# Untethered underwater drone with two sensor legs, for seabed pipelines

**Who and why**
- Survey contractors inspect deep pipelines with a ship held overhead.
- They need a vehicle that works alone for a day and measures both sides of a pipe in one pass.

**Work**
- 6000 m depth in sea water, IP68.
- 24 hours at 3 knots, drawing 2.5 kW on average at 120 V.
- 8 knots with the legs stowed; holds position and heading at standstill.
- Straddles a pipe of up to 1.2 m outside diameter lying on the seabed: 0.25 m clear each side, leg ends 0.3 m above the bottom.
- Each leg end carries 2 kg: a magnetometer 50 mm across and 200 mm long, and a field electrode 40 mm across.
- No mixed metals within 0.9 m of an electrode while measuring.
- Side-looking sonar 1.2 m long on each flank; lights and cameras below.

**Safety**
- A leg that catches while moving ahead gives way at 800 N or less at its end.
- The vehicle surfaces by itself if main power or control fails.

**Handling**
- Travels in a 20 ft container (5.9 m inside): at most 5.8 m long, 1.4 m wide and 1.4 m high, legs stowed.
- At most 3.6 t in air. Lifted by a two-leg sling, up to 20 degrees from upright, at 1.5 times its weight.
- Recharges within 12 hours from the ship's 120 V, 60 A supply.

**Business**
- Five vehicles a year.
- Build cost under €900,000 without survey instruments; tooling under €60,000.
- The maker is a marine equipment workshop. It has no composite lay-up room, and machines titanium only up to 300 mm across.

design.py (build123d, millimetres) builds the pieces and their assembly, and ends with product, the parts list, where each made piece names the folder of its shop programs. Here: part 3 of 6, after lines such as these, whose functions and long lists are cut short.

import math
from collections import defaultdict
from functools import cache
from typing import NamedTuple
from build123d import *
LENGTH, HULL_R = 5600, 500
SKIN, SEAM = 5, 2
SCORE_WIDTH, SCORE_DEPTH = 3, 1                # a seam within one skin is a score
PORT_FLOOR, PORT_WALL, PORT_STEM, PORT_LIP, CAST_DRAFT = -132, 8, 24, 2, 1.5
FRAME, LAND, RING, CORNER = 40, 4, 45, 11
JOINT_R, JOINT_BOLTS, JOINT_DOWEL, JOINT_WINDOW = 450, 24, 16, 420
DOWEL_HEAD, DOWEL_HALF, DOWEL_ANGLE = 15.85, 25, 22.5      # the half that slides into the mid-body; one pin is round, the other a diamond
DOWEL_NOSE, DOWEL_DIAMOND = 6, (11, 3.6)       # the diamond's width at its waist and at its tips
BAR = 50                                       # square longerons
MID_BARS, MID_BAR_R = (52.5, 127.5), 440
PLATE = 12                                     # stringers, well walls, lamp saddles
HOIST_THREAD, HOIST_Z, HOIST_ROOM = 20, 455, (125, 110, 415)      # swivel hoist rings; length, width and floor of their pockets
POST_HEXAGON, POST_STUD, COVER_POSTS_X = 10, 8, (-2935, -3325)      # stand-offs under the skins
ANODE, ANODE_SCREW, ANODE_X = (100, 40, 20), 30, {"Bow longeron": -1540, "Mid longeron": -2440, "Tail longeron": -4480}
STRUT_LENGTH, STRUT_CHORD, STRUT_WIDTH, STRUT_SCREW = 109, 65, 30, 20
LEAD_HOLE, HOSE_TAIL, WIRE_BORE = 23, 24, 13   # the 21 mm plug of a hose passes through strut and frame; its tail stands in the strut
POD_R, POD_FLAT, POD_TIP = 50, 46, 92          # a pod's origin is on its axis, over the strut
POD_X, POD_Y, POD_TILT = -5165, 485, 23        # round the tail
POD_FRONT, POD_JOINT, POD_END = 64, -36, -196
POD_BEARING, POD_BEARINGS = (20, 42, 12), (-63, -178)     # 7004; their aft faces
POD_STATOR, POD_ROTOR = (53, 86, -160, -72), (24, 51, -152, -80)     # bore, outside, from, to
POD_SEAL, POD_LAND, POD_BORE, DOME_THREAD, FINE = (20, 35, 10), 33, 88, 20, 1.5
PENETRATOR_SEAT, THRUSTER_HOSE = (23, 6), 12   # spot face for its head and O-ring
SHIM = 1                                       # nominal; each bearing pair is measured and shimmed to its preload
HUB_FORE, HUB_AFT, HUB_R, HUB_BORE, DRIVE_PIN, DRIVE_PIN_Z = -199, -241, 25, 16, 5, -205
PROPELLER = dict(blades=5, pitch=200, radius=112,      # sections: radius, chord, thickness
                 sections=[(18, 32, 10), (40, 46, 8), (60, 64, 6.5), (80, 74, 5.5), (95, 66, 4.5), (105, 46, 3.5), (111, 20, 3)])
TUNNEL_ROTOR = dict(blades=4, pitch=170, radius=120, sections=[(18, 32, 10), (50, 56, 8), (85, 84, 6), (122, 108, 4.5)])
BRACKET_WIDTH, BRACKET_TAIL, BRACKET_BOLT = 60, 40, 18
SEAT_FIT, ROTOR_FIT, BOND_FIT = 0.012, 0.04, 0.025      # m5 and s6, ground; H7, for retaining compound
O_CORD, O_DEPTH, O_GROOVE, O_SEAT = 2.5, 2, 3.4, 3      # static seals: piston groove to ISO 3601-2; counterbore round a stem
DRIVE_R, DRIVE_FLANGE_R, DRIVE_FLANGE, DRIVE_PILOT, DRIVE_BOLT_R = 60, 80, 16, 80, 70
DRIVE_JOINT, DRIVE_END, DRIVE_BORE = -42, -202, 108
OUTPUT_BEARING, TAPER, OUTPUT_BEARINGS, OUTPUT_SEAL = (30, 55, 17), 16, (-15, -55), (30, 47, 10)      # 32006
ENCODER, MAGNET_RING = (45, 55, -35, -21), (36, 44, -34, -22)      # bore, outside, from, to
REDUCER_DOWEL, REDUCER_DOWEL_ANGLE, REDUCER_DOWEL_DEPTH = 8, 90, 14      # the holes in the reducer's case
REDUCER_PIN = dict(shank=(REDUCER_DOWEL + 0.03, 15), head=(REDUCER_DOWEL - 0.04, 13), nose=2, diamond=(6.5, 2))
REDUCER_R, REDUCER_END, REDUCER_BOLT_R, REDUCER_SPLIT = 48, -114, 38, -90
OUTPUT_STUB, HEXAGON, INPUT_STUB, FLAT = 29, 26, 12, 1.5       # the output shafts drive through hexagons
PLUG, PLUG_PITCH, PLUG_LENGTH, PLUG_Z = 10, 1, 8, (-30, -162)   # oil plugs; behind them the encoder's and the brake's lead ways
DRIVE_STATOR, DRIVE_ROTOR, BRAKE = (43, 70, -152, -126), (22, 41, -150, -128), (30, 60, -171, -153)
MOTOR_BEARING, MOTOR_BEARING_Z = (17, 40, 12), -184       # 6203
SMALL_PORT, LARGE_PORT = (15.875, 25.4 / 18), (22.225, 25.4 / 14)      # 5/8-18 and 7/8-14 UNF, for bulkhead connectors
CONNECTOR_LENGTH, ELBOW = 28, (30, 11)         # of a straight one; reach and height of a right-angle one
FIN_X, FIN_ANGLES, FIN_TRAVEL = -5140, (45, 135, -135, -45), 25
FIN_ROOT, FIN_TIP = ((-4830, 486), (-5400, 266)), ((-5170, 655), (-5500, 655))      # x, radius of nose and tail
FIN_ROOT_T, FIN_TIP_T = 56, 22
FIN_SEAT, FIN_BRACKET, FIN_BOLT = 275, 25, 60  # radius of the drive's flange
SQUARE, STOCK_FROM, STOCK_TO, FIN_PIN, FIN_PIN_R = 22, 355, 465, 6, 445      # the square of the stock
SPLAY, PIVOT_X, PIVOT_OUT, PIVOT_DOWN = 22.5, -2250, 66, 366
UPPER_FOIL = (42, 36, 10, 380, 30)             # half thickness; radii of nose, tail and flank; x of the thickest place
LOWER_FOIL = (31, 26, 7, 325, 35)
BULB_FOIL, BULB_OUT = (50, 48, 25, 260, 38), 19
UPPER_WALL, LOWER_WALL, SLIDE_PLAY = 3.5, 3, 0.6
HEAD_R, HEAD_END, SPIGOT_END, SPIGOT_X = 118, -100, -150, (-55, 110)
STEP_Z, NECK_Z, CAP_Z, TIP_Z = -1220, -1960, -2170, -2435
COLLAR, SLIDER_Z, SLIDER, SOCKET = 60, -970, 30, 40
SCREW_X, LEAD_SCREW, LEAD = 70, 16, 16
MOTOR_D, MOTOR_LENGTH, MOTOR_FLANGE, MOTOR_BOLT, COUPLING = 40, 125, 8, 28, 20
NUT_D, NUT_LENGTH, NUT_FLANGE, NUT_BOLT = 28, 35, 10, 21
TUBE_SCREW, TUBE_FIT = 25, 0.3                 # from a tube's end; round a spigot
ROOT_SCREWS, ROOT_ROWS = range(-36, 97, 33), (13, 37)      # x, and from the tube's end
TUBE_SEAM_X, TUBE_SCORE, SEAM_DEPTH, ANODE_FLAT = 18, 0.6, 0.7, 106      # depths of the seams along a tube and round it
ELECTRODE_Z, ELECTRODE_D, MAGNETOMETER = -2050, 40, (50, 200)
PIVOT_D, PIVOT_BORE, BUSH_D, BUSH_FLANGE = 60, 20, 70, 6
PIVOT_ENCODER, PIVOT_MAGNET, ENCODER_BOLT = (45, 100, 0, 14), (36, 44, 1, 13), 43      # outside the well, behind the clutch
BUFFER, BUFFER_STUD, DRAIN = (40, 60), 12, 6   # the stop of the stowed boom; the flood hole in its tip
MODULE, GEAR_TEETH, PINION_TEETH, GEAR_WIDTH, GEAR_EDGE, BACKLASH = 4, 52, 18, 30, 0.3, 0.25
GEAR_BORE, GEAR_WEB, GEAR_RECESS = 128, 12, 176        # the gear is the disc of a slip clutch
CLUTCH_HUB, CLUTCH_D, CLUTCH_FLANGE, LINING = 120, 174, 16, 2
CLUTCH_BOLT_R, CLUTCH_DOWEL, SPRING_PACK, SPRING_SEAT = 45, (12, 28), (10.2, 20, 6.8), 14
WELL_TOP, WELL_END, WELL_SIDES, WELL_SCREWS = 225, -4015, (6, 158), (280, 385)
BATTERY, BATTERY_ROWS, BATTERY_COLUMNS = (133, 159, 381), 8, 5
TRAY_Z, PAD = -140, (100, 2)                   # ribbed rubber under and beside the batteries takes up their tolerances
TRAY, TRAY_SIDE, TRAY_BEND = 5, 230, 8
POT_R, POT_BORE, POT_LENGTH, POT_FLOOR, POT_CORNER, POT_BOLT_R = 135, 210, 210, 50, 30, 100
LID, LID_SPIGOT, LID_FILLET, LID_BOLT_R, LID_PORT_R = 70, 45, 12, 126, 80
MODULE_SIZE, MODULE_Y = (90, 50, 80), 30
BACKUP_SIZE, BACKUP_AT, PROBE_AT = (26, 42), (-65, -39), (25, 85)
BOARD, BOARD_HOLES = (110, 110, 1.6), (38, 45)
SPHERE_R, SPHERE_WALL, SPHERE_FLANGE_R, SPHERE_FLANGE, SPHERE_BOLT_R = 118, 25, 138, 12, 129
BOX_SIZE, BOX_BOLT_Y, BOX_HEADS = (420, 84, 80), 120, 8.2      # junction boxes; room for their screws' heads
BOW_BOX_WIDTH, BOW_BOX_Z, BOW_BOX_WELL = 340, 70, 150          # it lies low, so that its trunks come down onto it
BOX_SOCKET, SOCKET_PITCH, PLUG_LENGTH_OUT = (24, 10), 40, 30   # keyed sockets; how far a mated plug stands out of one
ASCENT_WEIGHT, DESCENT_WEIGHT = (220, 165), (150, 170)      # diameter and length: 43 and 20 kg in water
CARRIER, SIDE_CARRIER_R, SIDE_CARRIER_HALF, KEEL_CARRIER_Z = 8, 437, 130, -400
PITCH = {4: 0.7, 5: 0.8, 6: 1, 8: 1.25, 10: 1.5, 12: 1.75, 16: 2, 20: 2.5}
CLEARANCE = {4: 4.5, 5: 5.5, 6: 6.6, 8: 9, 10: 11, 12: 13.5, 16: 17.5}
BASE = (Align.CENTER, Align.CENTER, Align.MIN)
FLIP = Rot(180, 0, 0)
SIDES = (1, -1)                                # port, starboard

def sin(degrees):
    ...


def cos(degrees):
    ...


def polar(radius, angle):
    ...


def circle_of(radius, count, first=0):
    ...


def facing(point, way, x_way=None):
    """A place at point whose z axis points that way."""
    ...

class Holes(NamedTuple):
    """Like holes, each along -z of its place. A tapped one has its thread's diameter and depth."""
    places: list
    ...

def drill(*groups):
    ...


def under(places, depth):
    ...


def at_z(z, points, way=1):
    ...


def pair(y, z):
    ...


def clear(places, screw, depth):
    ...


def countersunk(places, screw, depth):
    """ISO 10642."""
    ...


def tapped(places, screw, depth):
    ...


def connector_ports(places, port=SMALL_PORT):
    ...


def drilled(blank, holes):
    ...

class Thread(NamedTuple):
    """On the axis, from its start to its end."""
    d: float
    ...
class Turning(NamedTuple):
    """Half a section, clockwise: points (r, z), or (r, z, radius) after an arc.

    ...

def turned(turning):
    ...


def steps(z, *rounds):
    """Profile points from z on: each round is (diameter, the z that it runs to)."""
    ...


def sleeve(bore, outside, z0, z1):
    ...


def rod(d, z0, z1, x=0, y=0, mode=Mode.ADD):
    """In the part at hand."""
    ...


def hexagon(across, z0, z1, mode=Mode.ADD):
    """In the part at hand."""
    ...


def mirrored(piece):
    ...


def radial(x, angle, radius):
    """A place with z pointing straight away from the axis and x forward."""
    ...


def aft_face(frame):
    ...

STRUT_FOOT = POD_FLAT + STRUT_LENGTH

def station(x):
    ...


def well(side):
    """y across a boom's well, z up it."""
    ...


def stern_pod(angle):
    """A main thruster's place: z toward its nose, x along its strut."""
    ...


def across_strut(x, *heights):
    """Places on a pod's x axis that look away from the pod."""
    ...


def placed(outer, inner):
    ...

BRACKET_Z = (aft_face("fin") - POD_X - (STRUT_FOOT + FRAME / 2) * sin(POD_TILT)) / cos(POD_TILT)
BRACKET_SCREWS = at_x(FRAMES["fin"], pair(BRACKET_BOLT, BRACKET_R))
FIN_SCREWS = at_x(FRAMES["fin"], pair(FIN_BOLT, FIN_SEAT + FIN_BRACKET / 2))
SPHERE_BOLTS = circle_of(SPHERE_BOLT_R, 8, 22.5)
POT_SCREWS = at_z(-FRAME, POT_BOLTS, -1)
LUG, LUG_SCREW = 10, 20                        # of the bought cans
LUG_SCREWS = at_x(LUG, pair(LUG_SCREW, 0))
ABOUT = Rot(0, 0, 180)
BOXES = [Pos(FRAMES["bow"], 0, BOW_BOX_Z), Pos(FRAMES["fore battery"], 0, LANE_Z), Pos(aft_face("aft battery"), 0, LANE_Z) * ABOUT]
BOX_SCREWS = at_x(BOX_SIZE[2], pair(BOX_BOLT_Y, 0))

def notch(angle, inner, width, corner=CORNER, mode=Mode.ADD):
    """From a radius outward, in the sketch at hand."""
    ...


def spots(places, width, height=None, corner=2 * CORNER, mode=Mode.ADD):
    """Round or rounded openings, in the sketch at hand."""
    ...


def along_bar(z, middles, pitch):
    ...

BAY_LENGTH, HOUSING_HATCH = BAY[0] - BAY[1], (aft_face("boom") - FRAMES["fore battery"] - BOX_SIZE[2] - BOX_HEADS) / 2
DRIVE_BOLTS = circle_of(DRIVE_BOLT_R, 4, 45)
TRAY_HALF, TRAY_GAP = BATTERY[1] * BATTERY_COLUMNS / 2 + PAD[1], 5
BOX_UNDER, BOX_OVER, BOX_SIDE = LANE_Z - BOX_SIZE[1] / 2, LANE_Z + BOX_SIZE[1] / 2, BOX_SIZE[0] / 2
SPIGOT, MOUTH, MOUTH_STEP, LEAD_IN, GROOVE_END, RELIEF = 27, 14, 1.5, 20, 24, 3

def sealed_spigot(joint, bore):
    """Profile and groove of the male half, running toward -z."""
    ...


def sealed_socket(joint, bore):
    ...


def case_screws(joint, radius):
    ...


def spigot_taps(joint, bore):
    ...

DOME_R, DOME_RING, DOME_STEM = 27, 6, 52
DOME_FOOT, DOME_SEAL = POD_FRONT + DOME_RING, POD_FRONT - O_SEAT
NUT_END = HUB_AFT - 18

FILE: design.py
def pod_housing():
    profile = sealed_socket(POD_JOINT, POD_BORE)
    aft = POD_BEARINGS[1]
    return Turning([(POD_R, POD_JOINT), (POD_R, POD_STATOR[2]), (HUB_R + 2, POD_END, 40),
                    *steps(POD_END, (POD_SEAL[1], POD_END + POD_SEAL[2]), (POD_LAND, aft - 2), (36, aft), (POD_BEARING[1] + BOND_FIT, aft + POD_BEARING[2]),
                           (70, POD_STATOR[2]), (POD_STATOR[1], profile[0][1])), *profile])


POD_HOUSING_HOLES = [countersunk(case_screws(POD_JOINT, POD_R), 5, POD_R - POD_BORE / 2)]


def make_pod_housing():
    return drilled(turned(pod_housing()), POD_HOUSING_HOLES)


POD_SEATS = POD_BEARING[0] + SEAT_FIT, POD_ROTOR[0] + ROTOR_FIT


def pod_shaft():
    (fore, aft), (bearing, rotor) = POD_BEARINGS, POD_SEATS
    return Turning(steps(fore + POD_BEARING[2], (bearing, fore), (rotor, POD_ROTOR[2]), (26.5, aft + POD_BEARING[2]),
                         (bearing, HUB_FORE), (HUB_BORE - 0.04, NUT_END), (0, fore + POD_BEARING[2])),
                   [(HUB_BORE / 2 - 1.4, HUB_AFT + 1, HUB_AFT + 5)], threads=[Thread(HUB_BORE, PITCH[HUB_BORE], NUT_END, HUB_AFT + 1, True)])


POD_SHAFT_HOLES = [Holes(across_strut(HUB_BORE / 2, DRIVE_PIN_Z), DRIVE_PIN, HUB_BORE + 1, ream=True)]


def make_pod_shaft():
    return drilled(turned(pod_shaft()), POD_SHAFT_HOLES)


POD_DOME = Turning([(0, POD_TIP), (DOME_R, DOME_FOOT, 27.6), *steps(DOME_FOOT, (DOME_THREAD, DOME_FOOT - DOME_STEM)), (0, DOME_FOOT - DOME_STEM)],
                   [(DOME_THREAD / 2 - 1.2, DOME_SEAL - RELIEF, DOME_SEAL)], threads=[Thread(DOME_THREAD, FINE, DOME_FOOT - DOME_STEM, DOME_SEAL - RELIEF, True)])
DOME_COLLAR = Turning(steps(DOME_FOOT, (2 * (DOME_R + DOME_RING), POD_FRONT), (DOME_THREAD + 0.5, DOME_FOOT)), edge=1)


def make_pod_dome():
    """It plugs the oil filling; an O-ring seals its stem."""
    return turned(POD_DOME)


def make_dome_ring():
    return turned(DOME_COLLAR)


def strut_holes(x, depth):
    return [clear(across_strut(x, STRUT_SCREW, -STRUT_SCREW), 8, depth), Holes(across_strut(x, 0), LEAD_HOLE, depth + 1)]


STRUT_EDGE = 14


def make_strut():
    with BuildPart() as strut:
        with BuildSketch(station(POD_FLAT)):
            RectangleRounded(STRUT_WIDTH, STRUT_CHORD, STRUT_EDGE)
        extrude(amount=STRUT_LENGTH)
        drill(*strut_holes(STRUT_FOOT, STRUT_LENGTH))
    return strut.part


POD_BRACKET_HOLES = [*strut_holes(STRUT_FOOT + FRAME, FRAME), tapped(placed([stern_pod(90).inverse()], under(BRACKET_SCREWS, FRAME)), 10, 24)]


def make_pod_bracket():
    """Mitred to the fin frame."""
    with BuildPart() as bracket:
        with Locations((STRUT_FOOT + FRAME / 2, 0, -BRACKET_TAIL)):
            Box(FRAME, BRACKET_WIDTH, 200, align=BASE)
        split(bisect_by=Plane((STRUT_FOOT + FRAME / 2, 0, BRACKET_Z), z_dir=(sin(POD_TILT), 0, cos(POD_TILT))), keep=Keep.BOTTOM)
        drill(*POD_BRACKET_HOLES)
    return bracket.part


HUB_Z, PIN_LENGTH = (HUB_FORE + HUB_AFT) / 2, 32


def blade_plane(screw, radius):
    """x along the chord at that radius."""
    slope = math.degrees(math.atan2(screw["pitch"], 2 * math.pi * radius))
    return Plane((radius, 0, HUB_Z), x_dir=(0, cos(slope), sin(slope)), z_dir=(1, 0, 0))


HUB_HOLES = [Holes(at_z(HUB_AFT, [(0, 0)], -1), HUB_BORE, HUB_FORE - HUB_AFT + 2, ream=True)]


def lofted_blade(screw):
    with BuildPart() as blade:
        for radius, chord, thickness in screw["sections"]:
            with BuildSketch(blade_plane(screw, radius)):
                with BuildLine():
                    add(Edge.make_ellipse(chord / 2, thickness / 2, start_angle=90, end_angle=270))
                    mirror(about=Plane.YZ)
                make_face()
        loft()
    return blade.part


def propeller_casting(screw):
    with BuildPart() as blade:
        add(lofted_blade(screw))
        Cylinder(screw["radius"], -4 * HUB_Z, rotation=(0, 0, 180), mode=Mode.INTERSECT)
    with BuildPart() as wheel:
        with Locations((0, 0, HUB_Z)):
            Cylinder(HUB_R, HUB_FORE - HUB_AFT)
        with PolarLocations(0, screw["blades"], 180 / screw["blades"]):
            add(blade.part)
        with Locations((0, 0, HUB_FORE)):
            Box(PIN_LENGTH + 2, DRIVE_PIN + 0.3, 2 * (HUB_FORE - DRIVE_PIN_Z) + DRIVE_PIN + 1, mode=Mode.SUBTRACT)
    return wheel.part


def make_right_propeller():
    return drilled(propeller_casting(PROPELLER), HUB_HOLES)


def make_left_propeller():
    return mirrored(make_right_propeller())


def make_tunnel_rotor():
    return drilled(propeller_casting(TUNNEL_ROTOR), HUB_HOLES)


# ================================================================ Rotary drives: z = 0 on the flange, z toward the output
PILOT = 16
REDUCER_FACE = OUTPUT_BEARINGS[1] - SHIM
REDUCER_BOLTS, REDUCER_DOWELS = circle_of(REDUCER_BOLT_R, 4, 45), circle_of(REDUCER_BOLT_R, 2, REDUCER_DOWEL_ANGLE)
CONNECTOR_AT = (43, 0)


def drive_head():
    profile, grooves = sealed_spigot(DRIVE_JOINT, DRIVE_BORE)
    seat, seal = OUTPUT_BEARINGS[0] + OUTPUT_BEARING[2], PILOT - OUTPUT_SEAL[2]
    return Turning([*steps(PILOT, (DRIVE_PILOT - 0.2, 0), (2 * DRIVE_FLANGE_R, -DRIVE_FLANGE), (2 * DRIVE_R, DRIVE_JOINT)), *profile,
                    *steps(DRIVE_JOINT - SPIGOT, (2 * REDUCER_R + 0.1, REDUCER_FACE), (OUTPUT_BEARING[1], seat), (44, seal), (OUTPUT_SEAL[1], PILOT))], grooves)


def plug_holes(z, bore):
    """Through the wall to that bore."""
    places = across_strut(DRIVE_R, z)
    return [Holes(places, PLUG - PLUG_PITCH, DRIVE_R - bore / 2 + 2), Holes(places, PLUG, PLUG_LENGTH + 2, tap=True, fine=PLUG_PITCH)]


ENCODER_WAY = (REDUCER_BOLT_R, 0)              # a spare hole of the reducer
DRIVE_HEAD_HOLES = [tapped(at_z(0, DRIVE_BOLTS), 10, DRIVE_FLANGE + 3), tapped(at_z(REDUCER_FACE, REDUCER_BOLTS, -1), 8, 16),
                    *plug_holes(PLUG_Z[0], OUTPUT_BEARING[1]), Holes(at_z(REDUCER_FACE, [ENCODER_WAY], -1), 8, PLUG_Z[0] - REDUCER_FACE),
                    Holes(at_z(REDUCER_FACE, REDUCER_DOWELS, -1), REDUCER_DOWEL, REDUCER_PIN["shank"][1], ream=True), spigot_taps(DRIVE_JOINT, DRIVE_BORE)]


def make_drive_head():
    return drilled(turned(drive_head()), DRIVE_HEAD_HOLES)


def drive_can():
    profile = sealed_socket(DRIVE_JOINT, DRIVE_BORE)
    floor = MOTOR_BEARING_Z - 2
    return Turning([*steps(DRIVE_JOINT, (2 * DRIVE_R, DRIVE_END), (0, floor), (34, MOTOR_BEARING_Z), (MOTOR_BEARING[1] + BOND_FIT, BRAKE[2]),
                           (BRAKE[1], DRIVE_STATOR[2]), (DRIVE_STATOR[1], REDUCER_END - 10), (100, profile[0][1])), *profile])


DRIVE_CAN_HOLES = [connector_ports(at_z(DRIVE_END, [CONNECTOR_AT], -1)), Holes(at_z(DRIVE_END, [CONNECTOR_AT], -1), 8, REDUCER_END - 9 - DRIVE_END),
                   *plug_holes(PLUG_Z[1], BRAKE[1]), countersunk(case_screws(DRIVE_JOINT, DRIVE_R), 5, DRIVE_R - DRIVE_BORE / 2)]


def make_drive_can():
    return drilled(turned(drive_can()), DRIVE_CAN_HOLES)


class Flats(NamedTuple):
    """On a shaft's end, from one height to the other: their distance from the axis, and the angles that they face."""
    x: float
    end: float
    to: float
    angles: range = range(30, 360, 60)


def with_flats(shaft, *ends):
    with BuildPart() as part:
        add(turned(shaft))
        for flats in ends:
            length = flats.end - flats.to + math.copysign(10, flats.end - flats.to)
            with Locations(*[Rot(0, 0, angle) * Pos(flats.x + 20, 0, flats.to + length / 2) for angle in flats.angles]):
                Box(40, 40, abs(length), mode=Mode.SUBTRACT)
    return part.part


SLIP = 0.02                                    # off each flat
INPUT_FLAT = Flats(INPUT_STUB / 2 - FLAT, REDUCER_SPLIT - 6, REDUCER_END, range(1))
OUTPUT_HEXAGON = Flats(HEXAGON / 2 - SLIP, REDUCER_FACE - 28, REDUCER_FACE - 1)
MOTOR_SEATS, OUTPUT_SEAT = (DRIVE_ROTOR[0] + ROTOR_FIT, MOTOR_BEARING[0] + SEAT_FIT), OUTPUT_BEARING[0] + SEAT_FIT
MOTOR_SHAFT = Turning(steps(INPUT_FLAT.end, (INPUT_STUB - 0.04, REDUCER_END - 1), (25, DRIVE_ROTOR[3]), (MOTOR_SEATS[0], MOTOR_BEARING_Z + MOTOR_BEARING[2]),
                            (MOTOR_SEATS[1], MOTOR_BEARING_Z), (0, INPUT_FLAT.end)))


def make_motor_shaft():
    return with_flats(MOTOR_SHAFT, INPUT_FLAT)


def output_shaft(tip, shoulder):
    collar = OUTPUT_BEARINGS[0], OUTPUT_BEARINGS[1] + OUTPUT_BEARING[2]
    return Turning(steps(tip, (OUTPUT_STUB, shoulder), (OUTPUT_SEAT, collar[0]), (MAGNET_RING[0] - 2 * BOND_FIT, collar[1]), (OUTPUT_SEAT, REDUCER_FACE),
                         (OUTPUT_STUB, OUTPUT_HEXAGON.end), (0, tip)))


PINION_Z = PLATE + BUSH_FLANGE, PLATE + BUSH_FLANGE + GEAR_WIDTH
PINION_HEXAGON = Flats(HEXAGON / 2 - SLIP, PINION_Z[1] - 0.5, PINION_Z[0])
PINION_SHAFT = output_shaft(PINION_HEXAGON.end, PINION_Z[0] - 2)
PINION_SHAFT_HOLES = [tapped(at_z(PINION_HEXAGON.end, [(0, 0)]), 8, 20)]
FIN_SQUARE = Flats(SQUARE / 2 - 0.1, STOCK_TO - FIN_SEAT, STOCK_FROM - FIN_SEAT, range(0, 360, 90))
FIN_SHAFT = output_shaft(FIN_SQUARE.end, PILOT + 5)
FIN_SHAFT_HOLES = [Holes([facing((0, FIN_SQUARE.x, FIN_PIN_R - FIN_SEAT), (0, 1, 0))], FIN_PIN, SQUARE + 1, ream=True)]


def make_pinion_shaft():
    return drilled(with_flats(PINION_SHAFT, OUTPUT_HEXAGON, PINION_HEXAGON), PINION_SHAFT_HOLES)


def make_fin_shaft():
    return drilled(with_flats(FIN_SHAFT, OUTPUT_HEXAGON, FIN_SQUARE), FIN_SHAFT_HOLES)


# ================================================================ Fins: z from the hull's axis along the stock
def fin_place(angle):
    return radial(FIN_X, angle, 0)


FIN_EDGE, FIN_PIN_LENGTH, SOCKET_CORNER = 1.5, 36, 7


def fin_drive_place(angle):
    """Turned about, so that its connector looks forward."""
    return fin_place(angle) * Pos(0, 0, FIN_SEAT) * ABOUT


def fin_section(ends, thickness):
    """Half of a NACA section with a blunt trailing edge."""
    nose, tail = [Vector(x - FIN_X, 0, r) for x, r in ends]
    chord, length = (tail - nose).normalized(), (tail - nose).length
    with BuildSketch(Plane(nose, x_dir=chord, z_dir=chord.cross(Vector(0, 1, 0)))) as section:
        with BuildLine():
            points = [(f * length, 5 * thickness * (0.2969 * f ** 0.5 - 0.126 * f - 0.3516 * f ** 2 + 0.2843 * f ** 3 - 0.1015 * f ** 4) + FIN_EDGE * f)
                      for f in (1 - cos(90 * k / 12) for k in range(13))]
            add(Edge.make_spline([Vector(p) for p in points], parameters=list(range(len(points)))))
            Polyline(points[-1], (length, 0), (0, 0))
        make_face()
    return section.sketch


def fin_half():
    with BuildPart() as half:
        loft([fin_section(FIN_ROOT, FIN_ROOT_T).face(), fin_section(FIN_TIP, FIN_TIP_T).face()], ruled=True)
        with BuildSketch(Plane.XZ):
            with Locations((0, STOCK_TO + SOCKET_CORNER + 1)):
                RectangleRounded(SQUARE, STOCK_TO, SOCKET_CORNER, align=(Align.CENTER, Align.MAX))
        extrude(amount=SQUARE / 2, both=True, mode=Mode.SUBTRACT)
    return half.part


FIN_HOLES = [Holes([facing((0, 0, FIN_PIN_R), (0, -1, 0))], FIN_PIN, FIN_ROOT_T / 2)]


def make_left_fin_half():
    return drilled(fin_half(), FIN_HOLES)


def make_right_fin_half():
    return mirrored(make_left_fin_half())


FIN_BRACKET_X = aft_face("fin") - FIN_X, -DRIVE_FLANGE_R
FIN_BRACKET_HOLES = [clear(at_z(FIN_SEAT + FIN_BRACKET, DRIVE_BOLTS), 10, FIN_BRACKET),
                     tapped(placed([Pos(-FIN_X, 0, 0)], under(FIN_SCREWS, FRAME)), 10, 24)]


def fin_bracket_plate():
    with BuildPart() as plate:
        with BuildSketch(Plane.XY.offset(FIN_SEAT)):
            with Locations((sum(FIN_BRACKET_X) / 2, 0)):
                Rectangle(FIN_BRACKET_X[0] - FIN_BRACKET_X[1], 2 * DRIVE_FLANGE_R)
            Circle(DRIVE_PILOT / 2, mode=Mode.SUBTRACT)
        extrude(amount=FIN_BRACKET)
    return plate.part


def make_fin_bracket():
    return drilled(fin_bracket_plate(), FIN_BRACKET_HOLES)


# ================================================================ Booms
def boom_place(side):
    return well(side) * Pos(PIVOT_X, side * PIVOT_OUT, -PIVOT_DOWN)


def foil_arcs(section, inset=0.0):
    """The whole outline from nose to tail and back, as three points for each arc."""
    half, nose, tail, flank, thickest = section
    pole = Vector(thickest, half - flank)
    ends = []
    for radius, way in ((nose, 1), (tail, -1)):
        centre = Vector(thickest + way * math.sqrt((flank - radius) ** 2 - (flank - half) ** 2), 0)
        ends.append((centre + Vector(way * (radius - inset), 0), centre + (centre - pole).normalized() * (radius - inset)))
    (front, a), (back, b) = ends
    top, low = Vector(thickest, half - inset), lambda p: Vector(p.X, -p.Y)
    return [(low(a), front, a), (a, top, b), (b, back, low(b)), (low(b), low(top), low(a))]


@cache
def foil(section, inset=0.0):
    with BuildSketch() as shape:
        with BuildLine():
            for arc in foil_arcs(section, inset):
                ThreePointArc(*arc)
        make_face()
    return shape.sketch


def both_flanks(section, z, inset=0.0, stations=()):
    """Square to the surface, at these x or on a foil's thickest place."""
    half, _, _, flank, thickest = section
    leans = [math.degrees(math.asin((x - thickest) / flank)) for x in stations or [thickest]]
    return [Pos(thickest, side * (half - flank), z) * facing((0, 0, 0), (sin(lean), side * cos(lean), 0)) * Pos(0, 0, flank - inset) for lean in leans for side in SIDES]


class Tube(NamedTuple):
    section: tuple
    wall: float
    length: float
    holes: list
    seam_z: float = 0                          # of a seam round it


UPPER_LENGTH = HEAD_END - STEP_Z
ROOT_PLACES = [place for z in ROOT_ROWS for place in both_flanks(UPPER_FOIL, -z, 0, ROOT_SCREWS)]
UPPER_TUBE = Tube(UPPER_FOIL, UPPER_WALL, UPPER_LENGTH,
                  [countersunk(ROOT_PLACES, 5, UPPER_WALL), countersunk(both_flanks(UPPER_FOIL, TUBE_SCREW - UPPER_LENGTH), 4, UPPER_WALL)], -UPPER_LENGTH / 2)
LOWER_LENGTH = SLIDER_Z - NECK_Z
LOWER_TUBE = Tube(LOWER_FOIL, LOWER_WALL, LOWER_LENGTH,
                  [countersunk(both_flanks(LOWER_FOIL, -TUBE_SCREW) + both_flanks(LOWER_FOIL, TUBE_SCREW - LOWER_LENGTH), 4, LOWER_WALL)])


def tube_section(tube):
    """With a seam along each flank."""
    with BuildSketch() as section:
        add(foil(tube.section))
        add(foil(tube.section, tube.wall), mode=Mode.SUBTRACT)
        with Locations(*[place.position for place in both_flanks(tube.section, 0, TUBE_SCORE - SCORE_WIDTH / 2, [TUBE_SEAM_X])]):
            Circle(SCORE_WIDTH / 2, mode=Mode.SUBTRACT)
    return section.sketch


def foil_tube(tube):
    with BuildPart() as part:
        extrude(tube_section(tube), amount=tube.length, dir=(0, 0, -1))
        if tube.seam_z:
            with BuildSketch(Plane.XY.offset(tube.seam_z)):
                add(foil(tube.section, -1))
                add(foil(tube.section, SEAM_DEPTH), mode=Mode.SUBTRACT)
            extrude(amount=SCORE_WIDTH / 2, both=True, mode=Mode.SUBTRACT)
        drill(*tube.holes)
    return part.part


def make_upper_tube():
    return foil_tube(UPPER_TUBE)


def make_lower_tube():
    return foil_tube(LOWER_TUBE)


HEAD_HALF = UPPER_FOIL[0]
CLUTCH_BOLTS, CLUTCH_DOWELS = circle_of(CLUTCH_BOLT_R, 6), circle_of(CLUTCH_BOLT_R, 2, 90)
GEAR_SEATS = {side: facing((0, side * HEAD_HALF, 0), (0, side, 0), (1, 0, 0)) for side in SIDES}      # one head serves both booms
HEAD_ANODE = Rot(0, -45, 0) * Pos(0, 0, ANODE_FLAT - BAR / 2)
MOTOR_BOLTS = [(SCREW_X + way * MOTOR_BOLT, 0) for way in SIDES]
SET_SCREW = 25
HEAD_HOLES = [Holes(at_z(SPIGOT_END, [(0, 0)], -1), 16, -SPIGOT_END - PIVOT_D / 2 + 3),
              Holes(at_z(HEAD_R, [(0, 0)]), CLEARANCE[10], HEAD_R - PIVOT_D / 2 - SET_SCREW - 5), tapped(at_z(PIVOT_D / 2 + SET_SCREW + 5, [(0, 0)]), 10, SET_SCREW + 8),
              tapped(placed(GEAR_SEATS.values(), at_z(0, CLUTCH_BOLTS)), 10, 22), tapped(placed([HEAD_ANODE], along_bar(0, [0], ANODE_SCREW)), 6, 18),
              Holes(placed(GEAR_SEATS.values(), at_z(0, CLUTCH_DOWELS)), CLUTCH_DOWEL[0], CLUTCH_DOWEL[1] / 2 + 3, ream=True),
              tapped(at_z(SPIGOT_END, MOTOR_BOLTS, -1), 5, 15), tapped(placed([Pos(0, 0, HEAD_END)], under(ROOT_PLACES, UPPER_WALL + TUBE_FIT)), 5, 11)]


def head_plate():
    """The head without its spigot."""
    with BuildPart() as plate:
        with BuildSketch(Plane.XZ):
            Circle(HEAD_R)
            Rectangle(HEAD_R, HEAD_R, align=(Align.MIN, Align.MAX))
            with Locations((0, HEAD_END)):
                Rectangle(4 * HEAD_R, HEAD_R, align=(Align.CENTER, Align.MAX), mode=Mode.SUBTRACT)
            notch(135, ANODE_FLAT, 2 * HEAD_R, 0, Mode.SUBTRACT)
            Circle(PIVOT_D / 2, mode=Mode.SUBTRACT)
        extrude(amount=HEAD_HALF, both=True)
    return plate.part


def head_body():
    with BuildPart() as head:
        add(head_plate())
        with BuildSketch(Plane.XY.offset(HEAD_END)):
            add(foil(UPPER_FOIL, UPPER_WALL + TUBE_FIT))
            with Locations((sum(SPIGOT_X) / 2, 0)):
                Rectangle(SPIGOT_X[1] - SPIGOT_X[0], 4 * HEAD_HALF, mode=Mode.INTERSECT)
        extrude(amount=SPIGOT_END - HEAD_END)
        with Locations((SCREW_X, 0, SPIGOT_END)):
            Cylinder(MOTOR_D / 2 + 0.25, MOTOR_LENGTH + 2, align=BASE, mode=Mode.SUBTRACT)
    return head.part


def make_boom_head():
    return drilled(head_body(), HEAD_HOLES)


PIVOT_WALL = WELL_SIDES[1] - PIVOT_OUT         # the outside of the well
PIVOT_END = PIVOT_WALL + PIVOT_ENCODER[3] + 1
PIVOT_SHAFT = Turning(steps(PIVOT_END, (PIVOT_MAGNET[0] - 2 * BOND_FIT, PIVOT_WALL - 1), (PIVOT_D - 0.04, WELL_SIDES[0] - PIVOT_OUT), (PIVOT_BORE, PIVOT_END)), edge=1)
PIVOT_SHAFT_HOLES = [Holes([facing((0, 0, 0), (0, 1, 0)) * Pos(0, 0, PIVOT_D / 2)], 16, (PIVOT_D - PIVOT_BORE) / 2 + 5)]
PIVOT_BUSH = Turning(steps(BUSH_FLANGE - 0.5, (BUSH_D + 14, 0), (BUSH_D - 0.1, -PLATE), (PIVOT_D + 0.15, BUSH_FLANGE - 0.5)))


def make_pivot_shaft():
    """Hollow for the boom's cable; its stub carries the encoder's magnet ring."""
    return drilled(turned(PIVOT_SHAFT), PIVOT_SHAFT_HOLES)


def make_pivot_bush():
    return turned(PIVOT_BUSH)


def toothed(teeth):
    """20 degree involute, a tooth on x."""
    pitch = MODULE * teeth / 2
    base, tip, root = pitch * cos(20), pitch + MODULE, pitch - 1.25 * MODULE
    involute = lambda r: math.degrees(math.sqrt(max(r * r - base * base, 0)) / base - math.acos(min(base / r, 1)))
    half = lambda r: math.degrees((math.pi * MODULE - BACKLASH) / (4 * pitch)) + involute(pitch) - involute(r)
    foot = half(root) + (root < base) * math.degrees(MODULE / 3 / root)      # where the hob's fillet ends
    radii = [max(base, root) + (tip - max(base, root)) * (k / 5) ** 1.5 for k in range(6)]
    with BuildSketch() as outline:
        with BuildLine():
            for turn in (360 * k / teeth for k in range(teeth)):
                for way in SIDES:
                    Spline(*[polar(r, turn + way * half(r)) for r in radii])
                    if root < base:
                        RadiusArc(polar(base, turn + way * half(base)), polar(root, turn + way * foot), way * 0.7 * MODULE)
                RadiusArc(polar(tip, turn + half(tip)), polar(tip, turn - half(tip)), tip)
                RadiusArc(polar(root, turn + 360 / teeth - foot), polar(root, turn + foot), root)
        make_face()
    return outline.sketch


def hobbed(teeth, bore):
    with BuildPart() as wheel:
        with BuildSketch():
            add(toothed(teeth))
            Circle(bore / 2, mode=Mode.SUBTRACT)
        extrude(amount=GEAR_WIDTH)
        chamfer([edge for edge in wheel.edges().filter_by(GeomType.CIRCLE) if abs(edge.radius - bore / 2) < 0.01], GEAR_EDGE)
    return wheel.part


PINION_BORE = HEXAGON - 1                      # before it is broached
GEAR_BLANK = Turning(steps(GEAR_WIDTH, (MODULE * (GEAR_TEETH + 2), 0), (GEAR_BORE, GEAR_WEB), (GEAR_RECESS, GEAR_WIDTH)), edge=GEAR_EDGE)
PINION_BLANK = Turning(steps(GEAR_WIDTH, (MODULE * (PINION_TEETH + 2), 0), (PINION_BORE, GEAR_WIDTH)), edge=GEAR_EDGE)
END_WASHER = Turning(steps(4, (36, 0), (CLEARANCE[8], 4)))


def make_boom_gear():
    with BuildPart() as gear:
        add(hobbed(GEAR_TEETH, GEAR_BORE))
        rod(GEAR_RECESS, GEAR_WEB, GEAR_WIDTH, mode=Mode.SUBTRACT)
    return gear.part


def make_pinion():
    with BuildPart() as pinion:
        add(hobbed(PINION_TEETH, PINION_BORE))
        hexagon(HEXAGON, 0, GEAR_WIDTH, Mode.SUBTRACT)
    return pinion.part


# The slip clutch, from the head's face. Six spring packs press two linings with 25.5 kN: at a friction of 0.3 the boom
# gives way at 1150 N m: 470 N at its tip in a snag, 680 N on a strop once it is pushed in. Linings and bush insulate steel from aluminium.
# At that torque the hardened teeth bear 300 MPa at the root and 1200 on the flank, 790 at the rated torque; the steel yields at 1100.
CLUTCH_FACE = GEAR_WEB + 2 * LINING
CLUTCH_TOP = CLUTCH_FACE + CLUTCH_FLANGE
CLUTCH_PLATE = Turning(steps(CLUTCH_TOP, (CLUTCH_D, CLUTCH_FACE), (CLUTCH_HUB - 0.1, 1), (PIVOT_D + 0.2, CLUTCH_TOP)))
SPRING_POCKETS = Holes(at_z(CLUTCH_TOP, CLUTCH_BOLTS), SPRING_PACK[1] + 1, CLUTCH_TOP - SPRING_SEAT)
CLUTCH_HOLES = [clear(at_z(SPRING_SEAT, CLUTCH_BOLTS), 10, SPRING_SEAT), Holes(at_z(CLUTCH_TOP, CLUTCH_DOWELS), CLUTCH_DOWEL[0] + 0.1, CLUTCH_TOP + 1)]
GEAR_BUSH = Turning(steps(CLUTCH_FACE - 0.5, (GEAR_BORE - 0.15, 0.5), (CLUTCH_HUB + 0.05, CLUTCH_FACE - 0.5)))


def make_clutch_plate():
    return drilled(turned(CLUTCH_PLATE), [SPRING_POCKETS, *CLUTCH_HOLES])


def make_gear_bush():
    return turned(GEAR_BUSH)


def make_end_washer():
    return turned(END_WASHER)


SLIDER_TOP = SLIDER_Z + SLIDER
NUT_BOLTS = [(SCREW_X + way * NUT_BOLT, 0) for way in SIDES]
INSERT_D, INSERT_LENGTH, CORD_WAY = 5, 6, 40   # heat-set, M4; the coiled cord, 26 across, passes through


def insert_holes(section, z, wall):
    return Holes(both_flanks(section, z, wall + TUBE_FIT + 0.1), INSERT_D, INSERT_LENGTH + 3)


SLIDER_HOLES = [insert_holes(LOWER_FOIL, SLIDER_Z - TUBE_SCREW, LOWER_WALL), tapped(at_z(SLIDER_TOP, NUT_BOLTS), 5, 14)]
COLLAR_INSERTS = insert_holes(UPPER_FOIL, STEP_Z + TUBE_SCREW, UPPER_WALL)
NECK_INSERTS = insert_holes(LOWER_FOIL, NECK_Z + TUBE_SCREW, LOWER_WALL)


def slider_body():
    with BuildPart() as slider:
        with BuildSketch(Plane.XY.offset(SLIDER_Z)):
            add(foil(UPPER_FOIL, UPPER_WALL + SLIDE_PLAY))
        extrude(amount=SLIDER)
        with BuildSketch(Plane.XY.offset(SLIDER_Z)):
            add(foil(LOWER_FOIL, LOWER_WALL + TUBE_FIT))
        extrude(amount=-SOCKET)
        with Locations((SCREW_X, 0, SLIDER_TOP)):
            Hole(NUT_D / 2 + 0.05, SLIDER + SOCKET)
        with Locations((0, 0, SLIDER_TOP)):
            Hole(CORD_WAY / 2, SLIDER + SOCKET)
    return slider.part


def make_slider():
    return drilled(slider_body(), SLIDER_HOLES)


def collar_body():
    with BuildPart() as collar:
        with BuildSketch(Plane.XY.offset(STEP_Z)):
            add(foil(UPPER_FOIL, UPPER_WALL + TUBE_FIT))
            add(foil(LOWER_FOIL, -SLIDE_PLAY), mode=Mode.SUBTRACT)
        extrude(amount=COLLAR)
    return collar.part


def make_guide_collar():
    return drilled(collar_body(), [COLLAR_INSERTS])


NECK_LIP, NECK_BLEND, CAP_SPIGOT, CAP_ROUND = 1.5, (-1985, -2140), 14, 120
SENSOR_X, SENSOR_TOP, ELECTRODE = BULB_FOIL[4], CAP_Z + 60, 25


def electrode_place(side):
    """On the flank that faces the pipe."""
    return facing((LOWER_FOIL[4], -side * (LOWER_FOIL[0] + NECK_LIP), ELECTRODE_Z), (0, -side, 0))

def neck(side):
    """It swells outward from the lower tube to the bulb."""
    slim = tuple(size + NECK_LIP for size in LOWER_FOIL[:4]) + LOWER_FOIL[4:]
    with BuildPart() as body:
        for k in range(15):
            z = NECK_Z + (CAP_Z - NECK_Z) * k / 14
            swell = (1 - cos(180 * min(max((z - NECK_BLEND[0]) / (NECK_BLEND[1] - NECK_BLEND[0]), 0), 1))) / 2
            with BuildSketch(Plane((0, side * BULB_OUT * swell, z))):
                add(foil(tuple(a + (b - a) * swell for a, b in zip(slim, BULB_FOIL))))
        loft()
        with BuildSketch(Plane.XY.offset(NECK_Z)):
            add(foil(LOWER_FOIL, LOWER_WALL + TUBE_FIT))
        extrude(amount=SOCKET)
        with BuildSketch(Plane((0, side * BULB_OUT, CAP_Z))):
            add(foil(BULB_FOIL, 6))
        extrude(amount=CAP_SPIGOT + 1, mode=Mode.SUBTRACT)
        with Locations(Pos(SENSOR_X, side * BULB_OUT, CAP_Z) * FLIP):
            CounterBoreHole(MAGNETOMETER[0] / 2 - 4, MAGNETOMETER[0] / 2 + 0.3, SENSOR_TOP - CAP_Z, ELECTRODE_Z - CAP_Z)
        with Locations((SENSOR_X - 18, side * 8, NECK_Z + SOCKET)):
            Hole(8, NECK_Z + SOCKET - CAP_Z)           # for the cable; it runs on beside the magnetometer, and vents the cap
        drill(Holes([electrode_place(side)], ELECTRODE_D + 0.6, ELECTRODE, above=5), Holes([electrode_place(side)], 26, ELECTRODE + 16), NECK_INSERTS)
    return body.part


def make_left_neck():
    return neck(1)


def make_right_neck():
    return neck(-1)


def make_tip_cap():
    """It floods and drains through its tip, and the air leaves through the neck."""
    start = TIP_Z + CAP_ROUND
    with BuildPart() as cap:
        for turn in range(0, 80, 6):
            with BuildSketch(Plane((60 * (1 - cos(turn)), 0, start - CAP_ROUND * sin(turn) / sin(78)))):
                add(foil(tuple(size * cos(turn) for size in BULB_FOIL)))
        loft()
        with BuildSketch(Plane.XY.offset(start)):
            add(foil(BULB_FOIL))
        extrude(amount=CAP_Z - start)
        with BuildSketch(Plane.XY.offset(CAP_Z)):
            add(foil(BULB_FOIL, 6.3))
        extrude(amount=CAP_SPIGOT)
        with Locations((SENSOR_X, 0, CAP_Z + CAP_SPIGOT)):
            r, depth = MAGNETOMETER[0] / 2 + 0.3, CAP_Z + CAP_SPIGOT - SENSOR_TOP + MAGNETOMETER[1]
            add(turned(Turning([(0, 1), (r, 1), (r, -depth), (DRAIN / 2, -depth - r), (DRAIN / 2, TIP_Z - CAP_Z - 30), (0, TIP_Z - CAP_Z - 30)], edge=0)), mode=Mode.SUBTRACT)
    return cap.part


# ================================================================ Pressure housings and trim
LID_FACE, LID_TOP = POT_LENGTH - LID_SPIGOT, POT_LENGTH + LID
LID_BOLTS, LID_PORTS, LID_RINGS = circle_of(LID_BOLT_R, 6, 30), circle_of(LID_PORT_R, 4), (LID_FACE + 9.5, LID_FACE + 20.5)
VALVE_PORTS = [polar(LID_PORT_R, angle) for angle in (45, 135)]      # relief valve; vent plug or depth sensor
MODULE_BOLTS = [(x, y) for y in (MODULE_Y, -MODULE_Y) for x in (-20, 20)]
POT_BORE_R, RING_LEAD = POT_BORE / 2, 3        # the O-rings enter by a 20 degree cone; a chamfer before it clears the lid's fillet
POT_MOUTH = POT_LENGTH - (LID_FILLET - RING_LEAD)
POT = Turning([*steps(POT_LENGTH, (2 * POT_R, 0), (0, POT_FLOOR)), (POT_BORE_R - POT_CORNER, POT_FLOOR), (POT_BORE_R, POT_FLOOR + POT_CORNER, -POT_CORNER),
               (POT_BORE_R, POT_MOUTH - RING_LEAD * cos(LEAD_IN) / sin(LEAD_IN)), (POT_BORE_R + RING_LEAD, POT_MOUTH), (POT_BORE_R + LID_FILLET, POT_LENGTH)], edge=1.5)
POT_HOLES = [tapped(under(POT_SCREWS, FRAME), 10, 24), tapped(at_z(POT_LENGTH, LID_BOLTS), 8, 24)]
LID_GROOVE = POT_BORE / 2 - 4.3                # ISO 3601-2 piston groove
LID_SPIGOT_R = POT_BORE_R - 0.05
POT_LID = Turning([*steps(LID_TOP, (2 * POT_R, POT_LENGTH)), (LID_SPIGOT_R + LID_FILLET, POT_LENGTH), (LID_SPIGOT_R, POT_LENGTH - LID_FILLET, -LID_FILLET),
                   (LID_SPIGOT_R, LID_FACE), *steps(LID_FACE, (0, LID_TOP))], [(LID_GROOVE, z - 3.5, z + 3.5) for z in LID_RINGS], edge=1)
POT_LID_HOLES = [clear(at_z(LID_TOP, LID_BOLTS), 8, LID), tapped(at_z(LID_FACE, [*MODULE_BOLTS, BACKUP_AT], -1), 5, 13),
                 Holes(at_z(LID_TOP, LID_PORTS), 16, LID + LID_SPIGOT + 1), connector_ports(at_z(LID_TOP, LID_PORTS), LARGE_PORT),
                 Holes(at_z(LID_TOP, VALVE_PORTS), 12, LID + LID_SPIGOT + 1), connector_ports(at_z(LID_TOP, VALVE_PORTS))]


def make_housing():
    return drilled(turned(POT), POT_HOLES)


def make_housing_lid():
    return drilled(turned(POT_LID), POT_LID_HOLES)


def round_z(radius, r):
    return math.sqrt(radius ** 2 - r ** 2)


POLE, POLE_THREAD, POLE_STEM, POLE_BOSS = SPHERE_R + 4, 20, 20, 45      # the wall is thicker round each port
POLE_SEAL, POLE_FLOOR = POLE - O_SEAT, round_z(SPHERE_R - SPHERE_WALL, POLE_BOSS)
HEMISPHERE = Turning([*steps(POLE_SEAL, (POLE_THREAD + 2 * O_DEPTH, POLE)), (20, POLE), (20, round_z(SPHERE_R, 20)),
                      (round_z(SPHERE_R, SPHERE_FLANGE), SPHERE_FLANGE, SPHERE_R), *steps(SPHERE_FLANGE, (2 * SPHERE_FLANGE_R, 0)), (SPHERE_R - SPHERE_WALL, 0),
                      (POLE_BOSS, POLE_FLOOR, SPHERE_WALL - SPHERE_R), *steps(POLE_FLOOR, (POLE_THREAD - FINE, POLE_SEAL))],
                     threads=[Thread(POLE_THREAD, FINE, POLE_SEAL, POLE_SEAL - POLE_STEM)])
HEMISPHERE_HOLES = [clear(at_z(SPHERE_FLANGE, SPHERE_BOLTS), 6, SPHERE_FLANGE)]


def make_trim_hemisphere():
    """Two are welded through the whole wall, by electron beam."""
    return drilled(turned(HEMISPHERE), HEMISPHERE_HOLES)


WEIGHT_HOLES = [tapped(at_z(0, [(0, 0)], -1), 12, 24)]      # for the handle by which it is put in


def weight(d, length):
    with BuildPart() as slug:
        Cylinder(d / 2, length, align=BASE)
        drill(*WEIGHT_HOLES)
    return slug.part


def make_drop_weight():
    """Aft: it takes the vehicle down, and is dropped at the seabed."""
    return weight(*DESCENT_WEIGHT)


def make_ascent_weight():
    """Forward: it is carried on the survey, and dropping it brings the vehicle up and floats it."""
    return weight(*ASCENT_WEIGHT)


BOARD_SCREWS = [(sx * BOARD_HOLES[0], sy * BOARD_HOLES[1]) for sx in SIDES for sy in SIDES]


def bare_board():
    with BuildPart() as board:
        with BuildSketch():
            Rectangle(*BOARD[:2])
            spots(BOARD_SCREWS, 4.3, mode=Mode.SUBTRACT)
        extrude(amount=BOARD[2])
    return board.part


def make_distribution_board():
    return bare_board()


def make_safety_board():
    return bare_board()


# ================================================================ Bought parts
CAP_HEADS = {5: (8.5, 4), 6: (10, 5), 8: (13, 6), 10: (16, 8), 12: (18, 10), 16: (24, 14)}      # head, key


def socketed(profile, key_size, depth):
    top = profile[0][1]
    with BuildPart() as screw:
        add(turned(Turning(profile, edge=0)))
        with BuildSketch(Plane.XY.offset(top)):
            RegularPolygon(key_size / 2, 6, major_radius=False)
        extrude(amount=-depth, mode=Mode.SUBTRACT)
    return screw.part


def shank(d, top, length):
    return [(d / 2, top), (d / 2, 0.6 - length), (d / 2 - 0.6, -length), (0, -length)]


@cache
def cap_screw(d, length):
    head, key_size = CAP_HEADS[d]
    return socketed([(0, d), (head / 2 - d / 10, d), (head / 2, 0.9 * d), (head / 2, 0), *shank(d, 0, length)], key_size, 0.55 * d)


@cache
def flush_screw(d, length):
    return socketed([(0, 0), (1.12 * d, 0), *shank(d, -0.62 * d, length)], {4: 2.5, 5: 3, 6: 4, 10: 6}[d], 0.44 * d)


@cache
def button_screw(d, length):
    return socketed([(0, 0.55 * d), (0.35 * d, 0.55 * d), (0.875 * d, 0.08 * d, 0.9 * d), (0.875 * d, 0), *shank(d, 0, length)], 0.625 * d, 0.35 * d)


@cache
def set_screw(d, length):
    return socketed([(0, 0), *shank(d, 0, length)], d / 2, 0.45 * d)


def dome_nut():
    """DIN 986 M16: its nylon insert keeps it on, whichever way the propeller turns."""
    with BuildPart() as nut:
        add(turned(Turning([(0, 26), (11.4, 16.5, 11.6), (11.4, 0), (0, 0)], edge=0)))
        hexagon(24, 0, 10.5)
        rod(HUB_BORE, 0, 20, mode=Mode.SUBTRACT)
    return nut.part


def thin_nut():
    """ISO 4035 M24x1.5."""
    with BuildPart() as nut:
        hexagon(36, 0, 12)
        rod(PORT_STEM, 0, 12, mode=Mode.SUBTRACT)
    return nut.part


def dowel(d, length):
    return turned(Turning(steps(length, (d, 0), (0, length)), edge=d / 10))


def locating_pin(shank, head, nose, diamond=()):
    """Pressed in by its shank. Its head has play and a 15 degree nose; a diamond's is relieved along x, toward the other pin."""
    r, height, length = head[0] / 2, head[1], head[1] + shank[1]
    with BuildPart() as pin:
        add(turned(Turning([*steps(length, (shank[0], height)), (r, height), (r, nose), (r - nose * sin(15) / cos(15), 0), *steps(0, (0, length))], edge=1)))
        if diamond:
            waist, tip = (width / 2 for width in diamond)
            with BuildSketch():
                Circle(shank[0])
                Polygon((waist, 0), (tip, r + 0.5), (-tip, r + 0.5), (-waist, 0), (-tip, -r - 0.5), (tip, -r - 0.5), align=None, mode=Mode.SUBTRACT)
            extrude(amount=height, mode=Mode.SUBTRACT)
    return pin.part


def joint_pin(diamond=()):
    return locating_pin((JOINT_DOWEL, DOWEL_HALF), (DOWEL_HEAD, DOWEL_HALF), DOWEL_NOSE, diamond)


def o_ring(bore, cord):
    return Torus((bore + cord) / 2, cord / 2)


def race(bearing, inner):
    """The inner or outer ring of (bore, outside, width)."""
    bore, outside, width = bearing
    split_d = bore + 0.32 * (outside - bore)
    return sleeve(bore, split_d, 0, width) if inner else sleeve(split_d + 0.2, outside, 0, width)


def taper_race(bearing, cone):
    """The cone with its rollers, wide at z = 0, or the cup."""
    bore, outside, width = bearing
    wide, narrow = outside / 2 - 2, outside / 2 - 2 - width * sin(TAPER) / cos(TAPER)
    return turned(Turning([(narrow, width), (wide, 0), *steps(0, (bore, width))] if cone else [*steps(width, (outside, 0)), (wide + 0.05, 0), (narrow + 0.05, width)]))


def bonded(sizes):
    """A stator, brake or encoder, with its glue line."""
    bore, outside, z0, z1 = sizes
    return sleeve(bore, outside - 0.1, z0, z1)


PIVOT_ENCODER_SCREWS = at_z(PIVOT_ENCODER[3], pair(ENCODER_BOLT, 0))


def pivot_encoder():
    return drilled(sleeve(*PIVOT_ENCODER), [clear(PIVOT_ENCODER_SCREWS, 5, PIVOT_ENCODER[3])])


def reducer_case():
    holes = clear(at_z(REDUCER_END, [*REDUCER_BOLTS, ENCODER_WAY], -1), 8, REDUCER_FACE - REDUCER_END)
    dowels = Holes(at_z(REDUCER_FACE, REDUCER_DOWELS), REDUCER_DOWEL + 0.02, REDUCER_DOWEL_DEPTH)
    return drilled(sleeve(50, 2 * REDUCER_R, REDUCER_END, REDUCER_FACE), [holes, dowels])


def reducer_output():
    with BuildPart() as output:
        rod(49.8, REDUCER_SPLIT, OUTPUT_HEXAGON.to)
        hexagon(HEXAGON, OUTPUT_HEXAGON.end - 1, OUTPUT_HEXAGON.to, Mode.SUBTRACT)
    return output.part


def reducer_input():
    with BuildPart() as hub:
        rod(49.8, REDUCER_END, REDUCER_SPLIT - 0.2)
        with BuildSketch(Plane.XY.offset(REDUCER_END)):
            Circle(INPUT_STUB / 2)
            split(bisect_by=Plane.YZ.offset(INPUT_FLAT.x + SLIP), keep=Keep.BOTTOM)
        extrude(amount=INPUT_FLAT.end + 1 - REDUCER_END, mode=Mode.SUBTRACT)
    return hub.part


PORT_STUD = 15


def fitting(port, across, d, length):
    """A connector, valve, plug or sensor, with an O-ring under its hexagon."""
    with BuildPart() as part:
        rod(port[0], -PORT_STUD, 0)
        hexagon(across, 0, 8)
        rod(d, 8, length)
    return part.part


def elbow_connector():
    """Its socket looks toward -x."""
    with BuildPart() as part:
        add(fitting(SMALL_PORT, 22, 21, 2 * ELBOW[1]))
        with Locations(facing((0, 0, ELBOW[1]), (-1, 0, 0))):
            Cylinder(9, ELBOW[0], align=BASE)
    return part.part


def penetrator():
    """Its head lies in the spot face. Over it stand a hexagon for the spanner and the hose tail with its crimped ferrule."""
    seat = PENETRATOR_SEAT[1]
    with BuildPart() as part:
        add(turned(Turning(steps(seat + HOSE_TAIL, (17, seat), (PENETRATOR_SEAT[0] - 1, 0), (SMALL_PORT[0], -PORT_STUD), (9, seat + HOSE_TAIL)))))
        hexagon(19, seat, seat + 6)
        rod(9, 0, seat + HOSE_TAIL, mode=Mode.SUBTRACT)
    return part.part


HOIST_STUD = 32


def hoist_ring():
    """Its bail lies along z, and swings up to stand 48 over the deck."""
    bail, half, pivot = 16, 32, 30
    bend = HOIST_ROOM[0] - 2 - half - bail / 2
    with BuildPart() as ring:
        with BuildLine(Plane.XZ):
            Line((half, pivot - bail / 2), (half, bend))
            ThreePointArc((half, bend), (0, bend + half), (-half, bend))
            Line((-half, bend), (-half, pivot - bail / 2))
        with BuildSketch(Plane((half, 0, pivot - bail / 2))):
            Circle(bail / 2)
        sweep()
        with Locations((0, 0, pivot)):
            Cylinder(bail / 2 - 2, 2 * half, rotation=(0, 90, 0))
        rod(HOIST_THREAD, -HOIST_STUD, 0)
        rod(44, 0, 42)
        hexagon(30, 42, 54)
    return ring.part


COVER_POST, ARRAY_POST, POST_DEPTH = HULL_R - SKIN - MID_BAR_R - BAR // 2, HULL_R - SKIN - SIDE_CARRIER_R - CARRIER, 18


def stand_off(length):
    with BuildPart() as post:
        hexagon(POST_HEXAGON, 0, length)
        rod(6, -POST_STUD, 0)
        rod(6, length - POST_DEPTH, length, mode=Mode.SUBTRACT)
    return post.part


COUPLING_END = SPIGOT_END - MOTOR_FLANGE - COUPLING
NUT_END_Z = SLIDER_TOP - NUT_LENGTH
COUPLING_PIN, COUPLING_PIN_LENGTH = 4, 20
COUPLING_HOLE = Holes([facing((SCREW_X, 11, COUPLING_END + 9), (0, 1, 0))], COUPLING_PIN, 23)


def oval_flange(bolt, width, z0, z1):
    """Round the lead screw, in the part at hand."""
    with BuildSketch(Plane((SCREW_X, 0, z0)), mode=Mode.PRIVATE) as flange:
        Ellipse(bolt + 8, width / 2)
        spots(pair(bolt, 0), CLEARANCE[5], mode=Mode.SUBTRACT)
    extrude(flange.sketch, amount=z1 - z0)


def gear_motor():
    with BuildPart() as case:
        oval_flange(MOTOR_BOLT, MOTOR_D + 4, SPIGOT_END - MOTOR_FLANGE, SPIGOT_END)
        rod(MOTOR_D, SPIGOT_END, SPIGOT_END + MOTOR_LENGTH, SCREW_X)
        rod(22.1, SPIGOT_END - MOTOR_FLANGE, SPIGOT_END + 20, SCREW_X, mode=Mode.SUBTRACT)
    return case.part


def gear_motor_output():
    with BuildPart() as hub:
        rod(22, COUPLING_END, SPIGOT_END + 20, SCREW_X)
        rod(10, COUPLING_END, COUPLING_END + 19, SCREW_X, mode=Mode.SUBTRACT)
        drill(COUPLING_HOLE)
    return hub.part


def lead_screw():
    """With a stop collar under its nut."""
    with BuildPart() as screw:
        for d, z0, z1 in ((10, COUPLING_END + 18, COUPLING_END), (LEAD_SCREW, COUPLING_END, NUT_END_Z), (24, NUT_END_Z, NUT_END_Z - 10)):
            rod(d, z0, z1, SCREW_X)
        drill(COUPLING_HOLE)
    return screw.part


def lead_nut():
    with BuildPart() as nut:
        oval_flange(NUT_BOLT, NUT_D + 6, SLIDER_TOP, SLIDER_TOP + NUT_FLANGE)
        rod(NUT_D, NUT_END_Z, SLIDER_TOP, SCREW_X)
        rod(LEAD_SCREW + 0.1, NUT_END_Z, SLIDER_TOP + NUT_FLANGE, SCREW_X, mode=Mode.SUBTRACT)
    return nut.part


def puck(d, length, crown, foot=None):
    """A potted sensor with a domed face on z = 0."""
    body = steps(0, (d, -length / 2), (foot, -length))[1:] if foot else [(d / 2, -length)]
    return turned(Turning([(0, crown), (d / 2, 0, (d * d / 4 + crown ** 2) / (2 * crown)), *body, (0, -length)]))


def stemmed(d, length, stem, stem_length):
    """An instrument with a threaded stem toward -z."""
    return turned(Turning(steps(length, (d, 0), (stem, -stem_length), (0, length)), edge=1))


def lugged(d, length, reach, dome=0):
    """A can that hangs from a lug on the face x = 0."""
    with BuildPart() as can:
        with Locations(Pos(reach, 0, -15 - length) * FLIP):
            add(puck(d, length, dome) if dome else sleeve(0, d, -length, 0))
        with Locations((0, 0, -15)):
            Box(LUG, 2 * LUG_SCREW + 20, 54, align=(Align.MIN, Align.CENTER, Align.CENTER))
        with Locations((0, 0, -28)):
            Box(reach, 30, 20, align=(Align.MIN, Align.CENTER, Align.CENTER))
        drill(clear(LUG_SCREWS, 6, LUG))
    return can.part


def battery_pad():
    return Box(BAY_LENGTH - 4 * TRAY_GAP, *PAD, align=(Align.CENTER, Align.CENTER, Align.MIN))


def battery():
    with BuildPart() as module:
        with BuildSketch(station(-BATTERY[0] / 2)):
            spots([(0, BATTERY[2] / 2)], *BATTERY[1:], TRAY_BEND)
        extrude(amount=BATTERY[0])
        rod(30, BATTERY[2], BATTERY[2] + 10)
    return module.part


def anode():
    with BuildPart() as block:
        with BuildSketch(Plane.XY.offset(BAR / 2)):
            RectangleRounded(*ANODE[:2], 8)
            spots(pair(ANODE_SCREW, 0), CLEARANCE[6], mode=Mode.SUBTRACT)
        extrude(amount=ANODE[2])
    return block.part


BOX_NAMES = ("Bow junction box", "Junction box", "Aft junction box")
BOW, MID, AFT = range(3)


def socket(box, face, y, row):
    """A place on a junction box, z outward. Row 0 is nearer the frame, or lower; on an end, y is the side and row a pair of both."""
    (x, _, z), way = BOXES[box].position, -1 if box == AFT else 1
    deep, high = lambda k: x + way * (BOX_SIZE[2] / 2 + (k - 0.5) * SOCKET_PITCH), lambda k: z + (k - 0.5) * SOCKET_PITCH
    if face == "front":
        return facing((x + way * BOX_SIZE[2], y, high(row)), (way, 0, 0))
    if face == "end":
        return facing((deep(row[0]), y * BOX_SIDE, high(row[1])), (0, y, 0))
    up = 1 if face == "top" else -1
    return facing((deep(row), y, z + up * BOX_SIZE[1] / 2), (0, 0, up))


def junction_box(box):
    """With its keyed sockets, none of them toward the frame; the spare ones are capped."""
    width = BOW_BOX_WIDTH if box == BOW else BOX_SIZE[0]
    columns = range(30 - width // 2, width // 2, SOCKET_PITCH)
    faces = {BOW: ["top"], MID: ["top", "under"], AFT: ["top", "front"]}[box]
    sockets = [socket(box, face, y, row) for face in faces for y in columns for row in (0, 1)]
    if box == MID:
        sockets += [socket(box, "front", y, 0) for y in (*columns[:2], *columns[-2:])]
        sockets += [socket(box, "end", side, (k, n)) for side in SIDES for k in (0, 1) for n in (0, 1)]
    with BuildPart() as case:
        with BuildSketch(station(0)):
            RectangleRounded(width, BOX_SIZE[1], 8)
        extrude(amount=BOX_SIZE[2])
        with Locations(*placed([BOXES[box].inverse()], sockets)):
            Cylinder(BOX_SOCKET[0] / 2, BOX_SOCKET[1], align=BASE)
        drill(clear(BOX_SCREWS, 8, BOX_SIZE[2]))
    return case.part


STAND_OFF = 10
MODULE_FOOT = LID_FACE - MODULE_SIZE[2]
MODULE_POSTS = [(x, y) for x, y in BOARD_SCREWS if y > 0]


def electronics_module():
    with BuildPart() as module:
        with Locations((0, MODULE_Y, MODULE_FOOT)):
            Box(*MODULE_SIZE, align=BASE)
        for x, y in MODULE_POSTS:
            rod(9, MODULE_FOOT - STAND_OFF, MODULE_FOOT, x, y)
        drill(Holes(at_z(MODULE_FOOT - STAND_OFF, MODULE_POSTS, -1), 4, STAND_OFF), clear(at_z(MODULE_FOOT, MODULE_BOLTS[:2], -1), 5, MODULE_SIZE[2]))
    return module.part
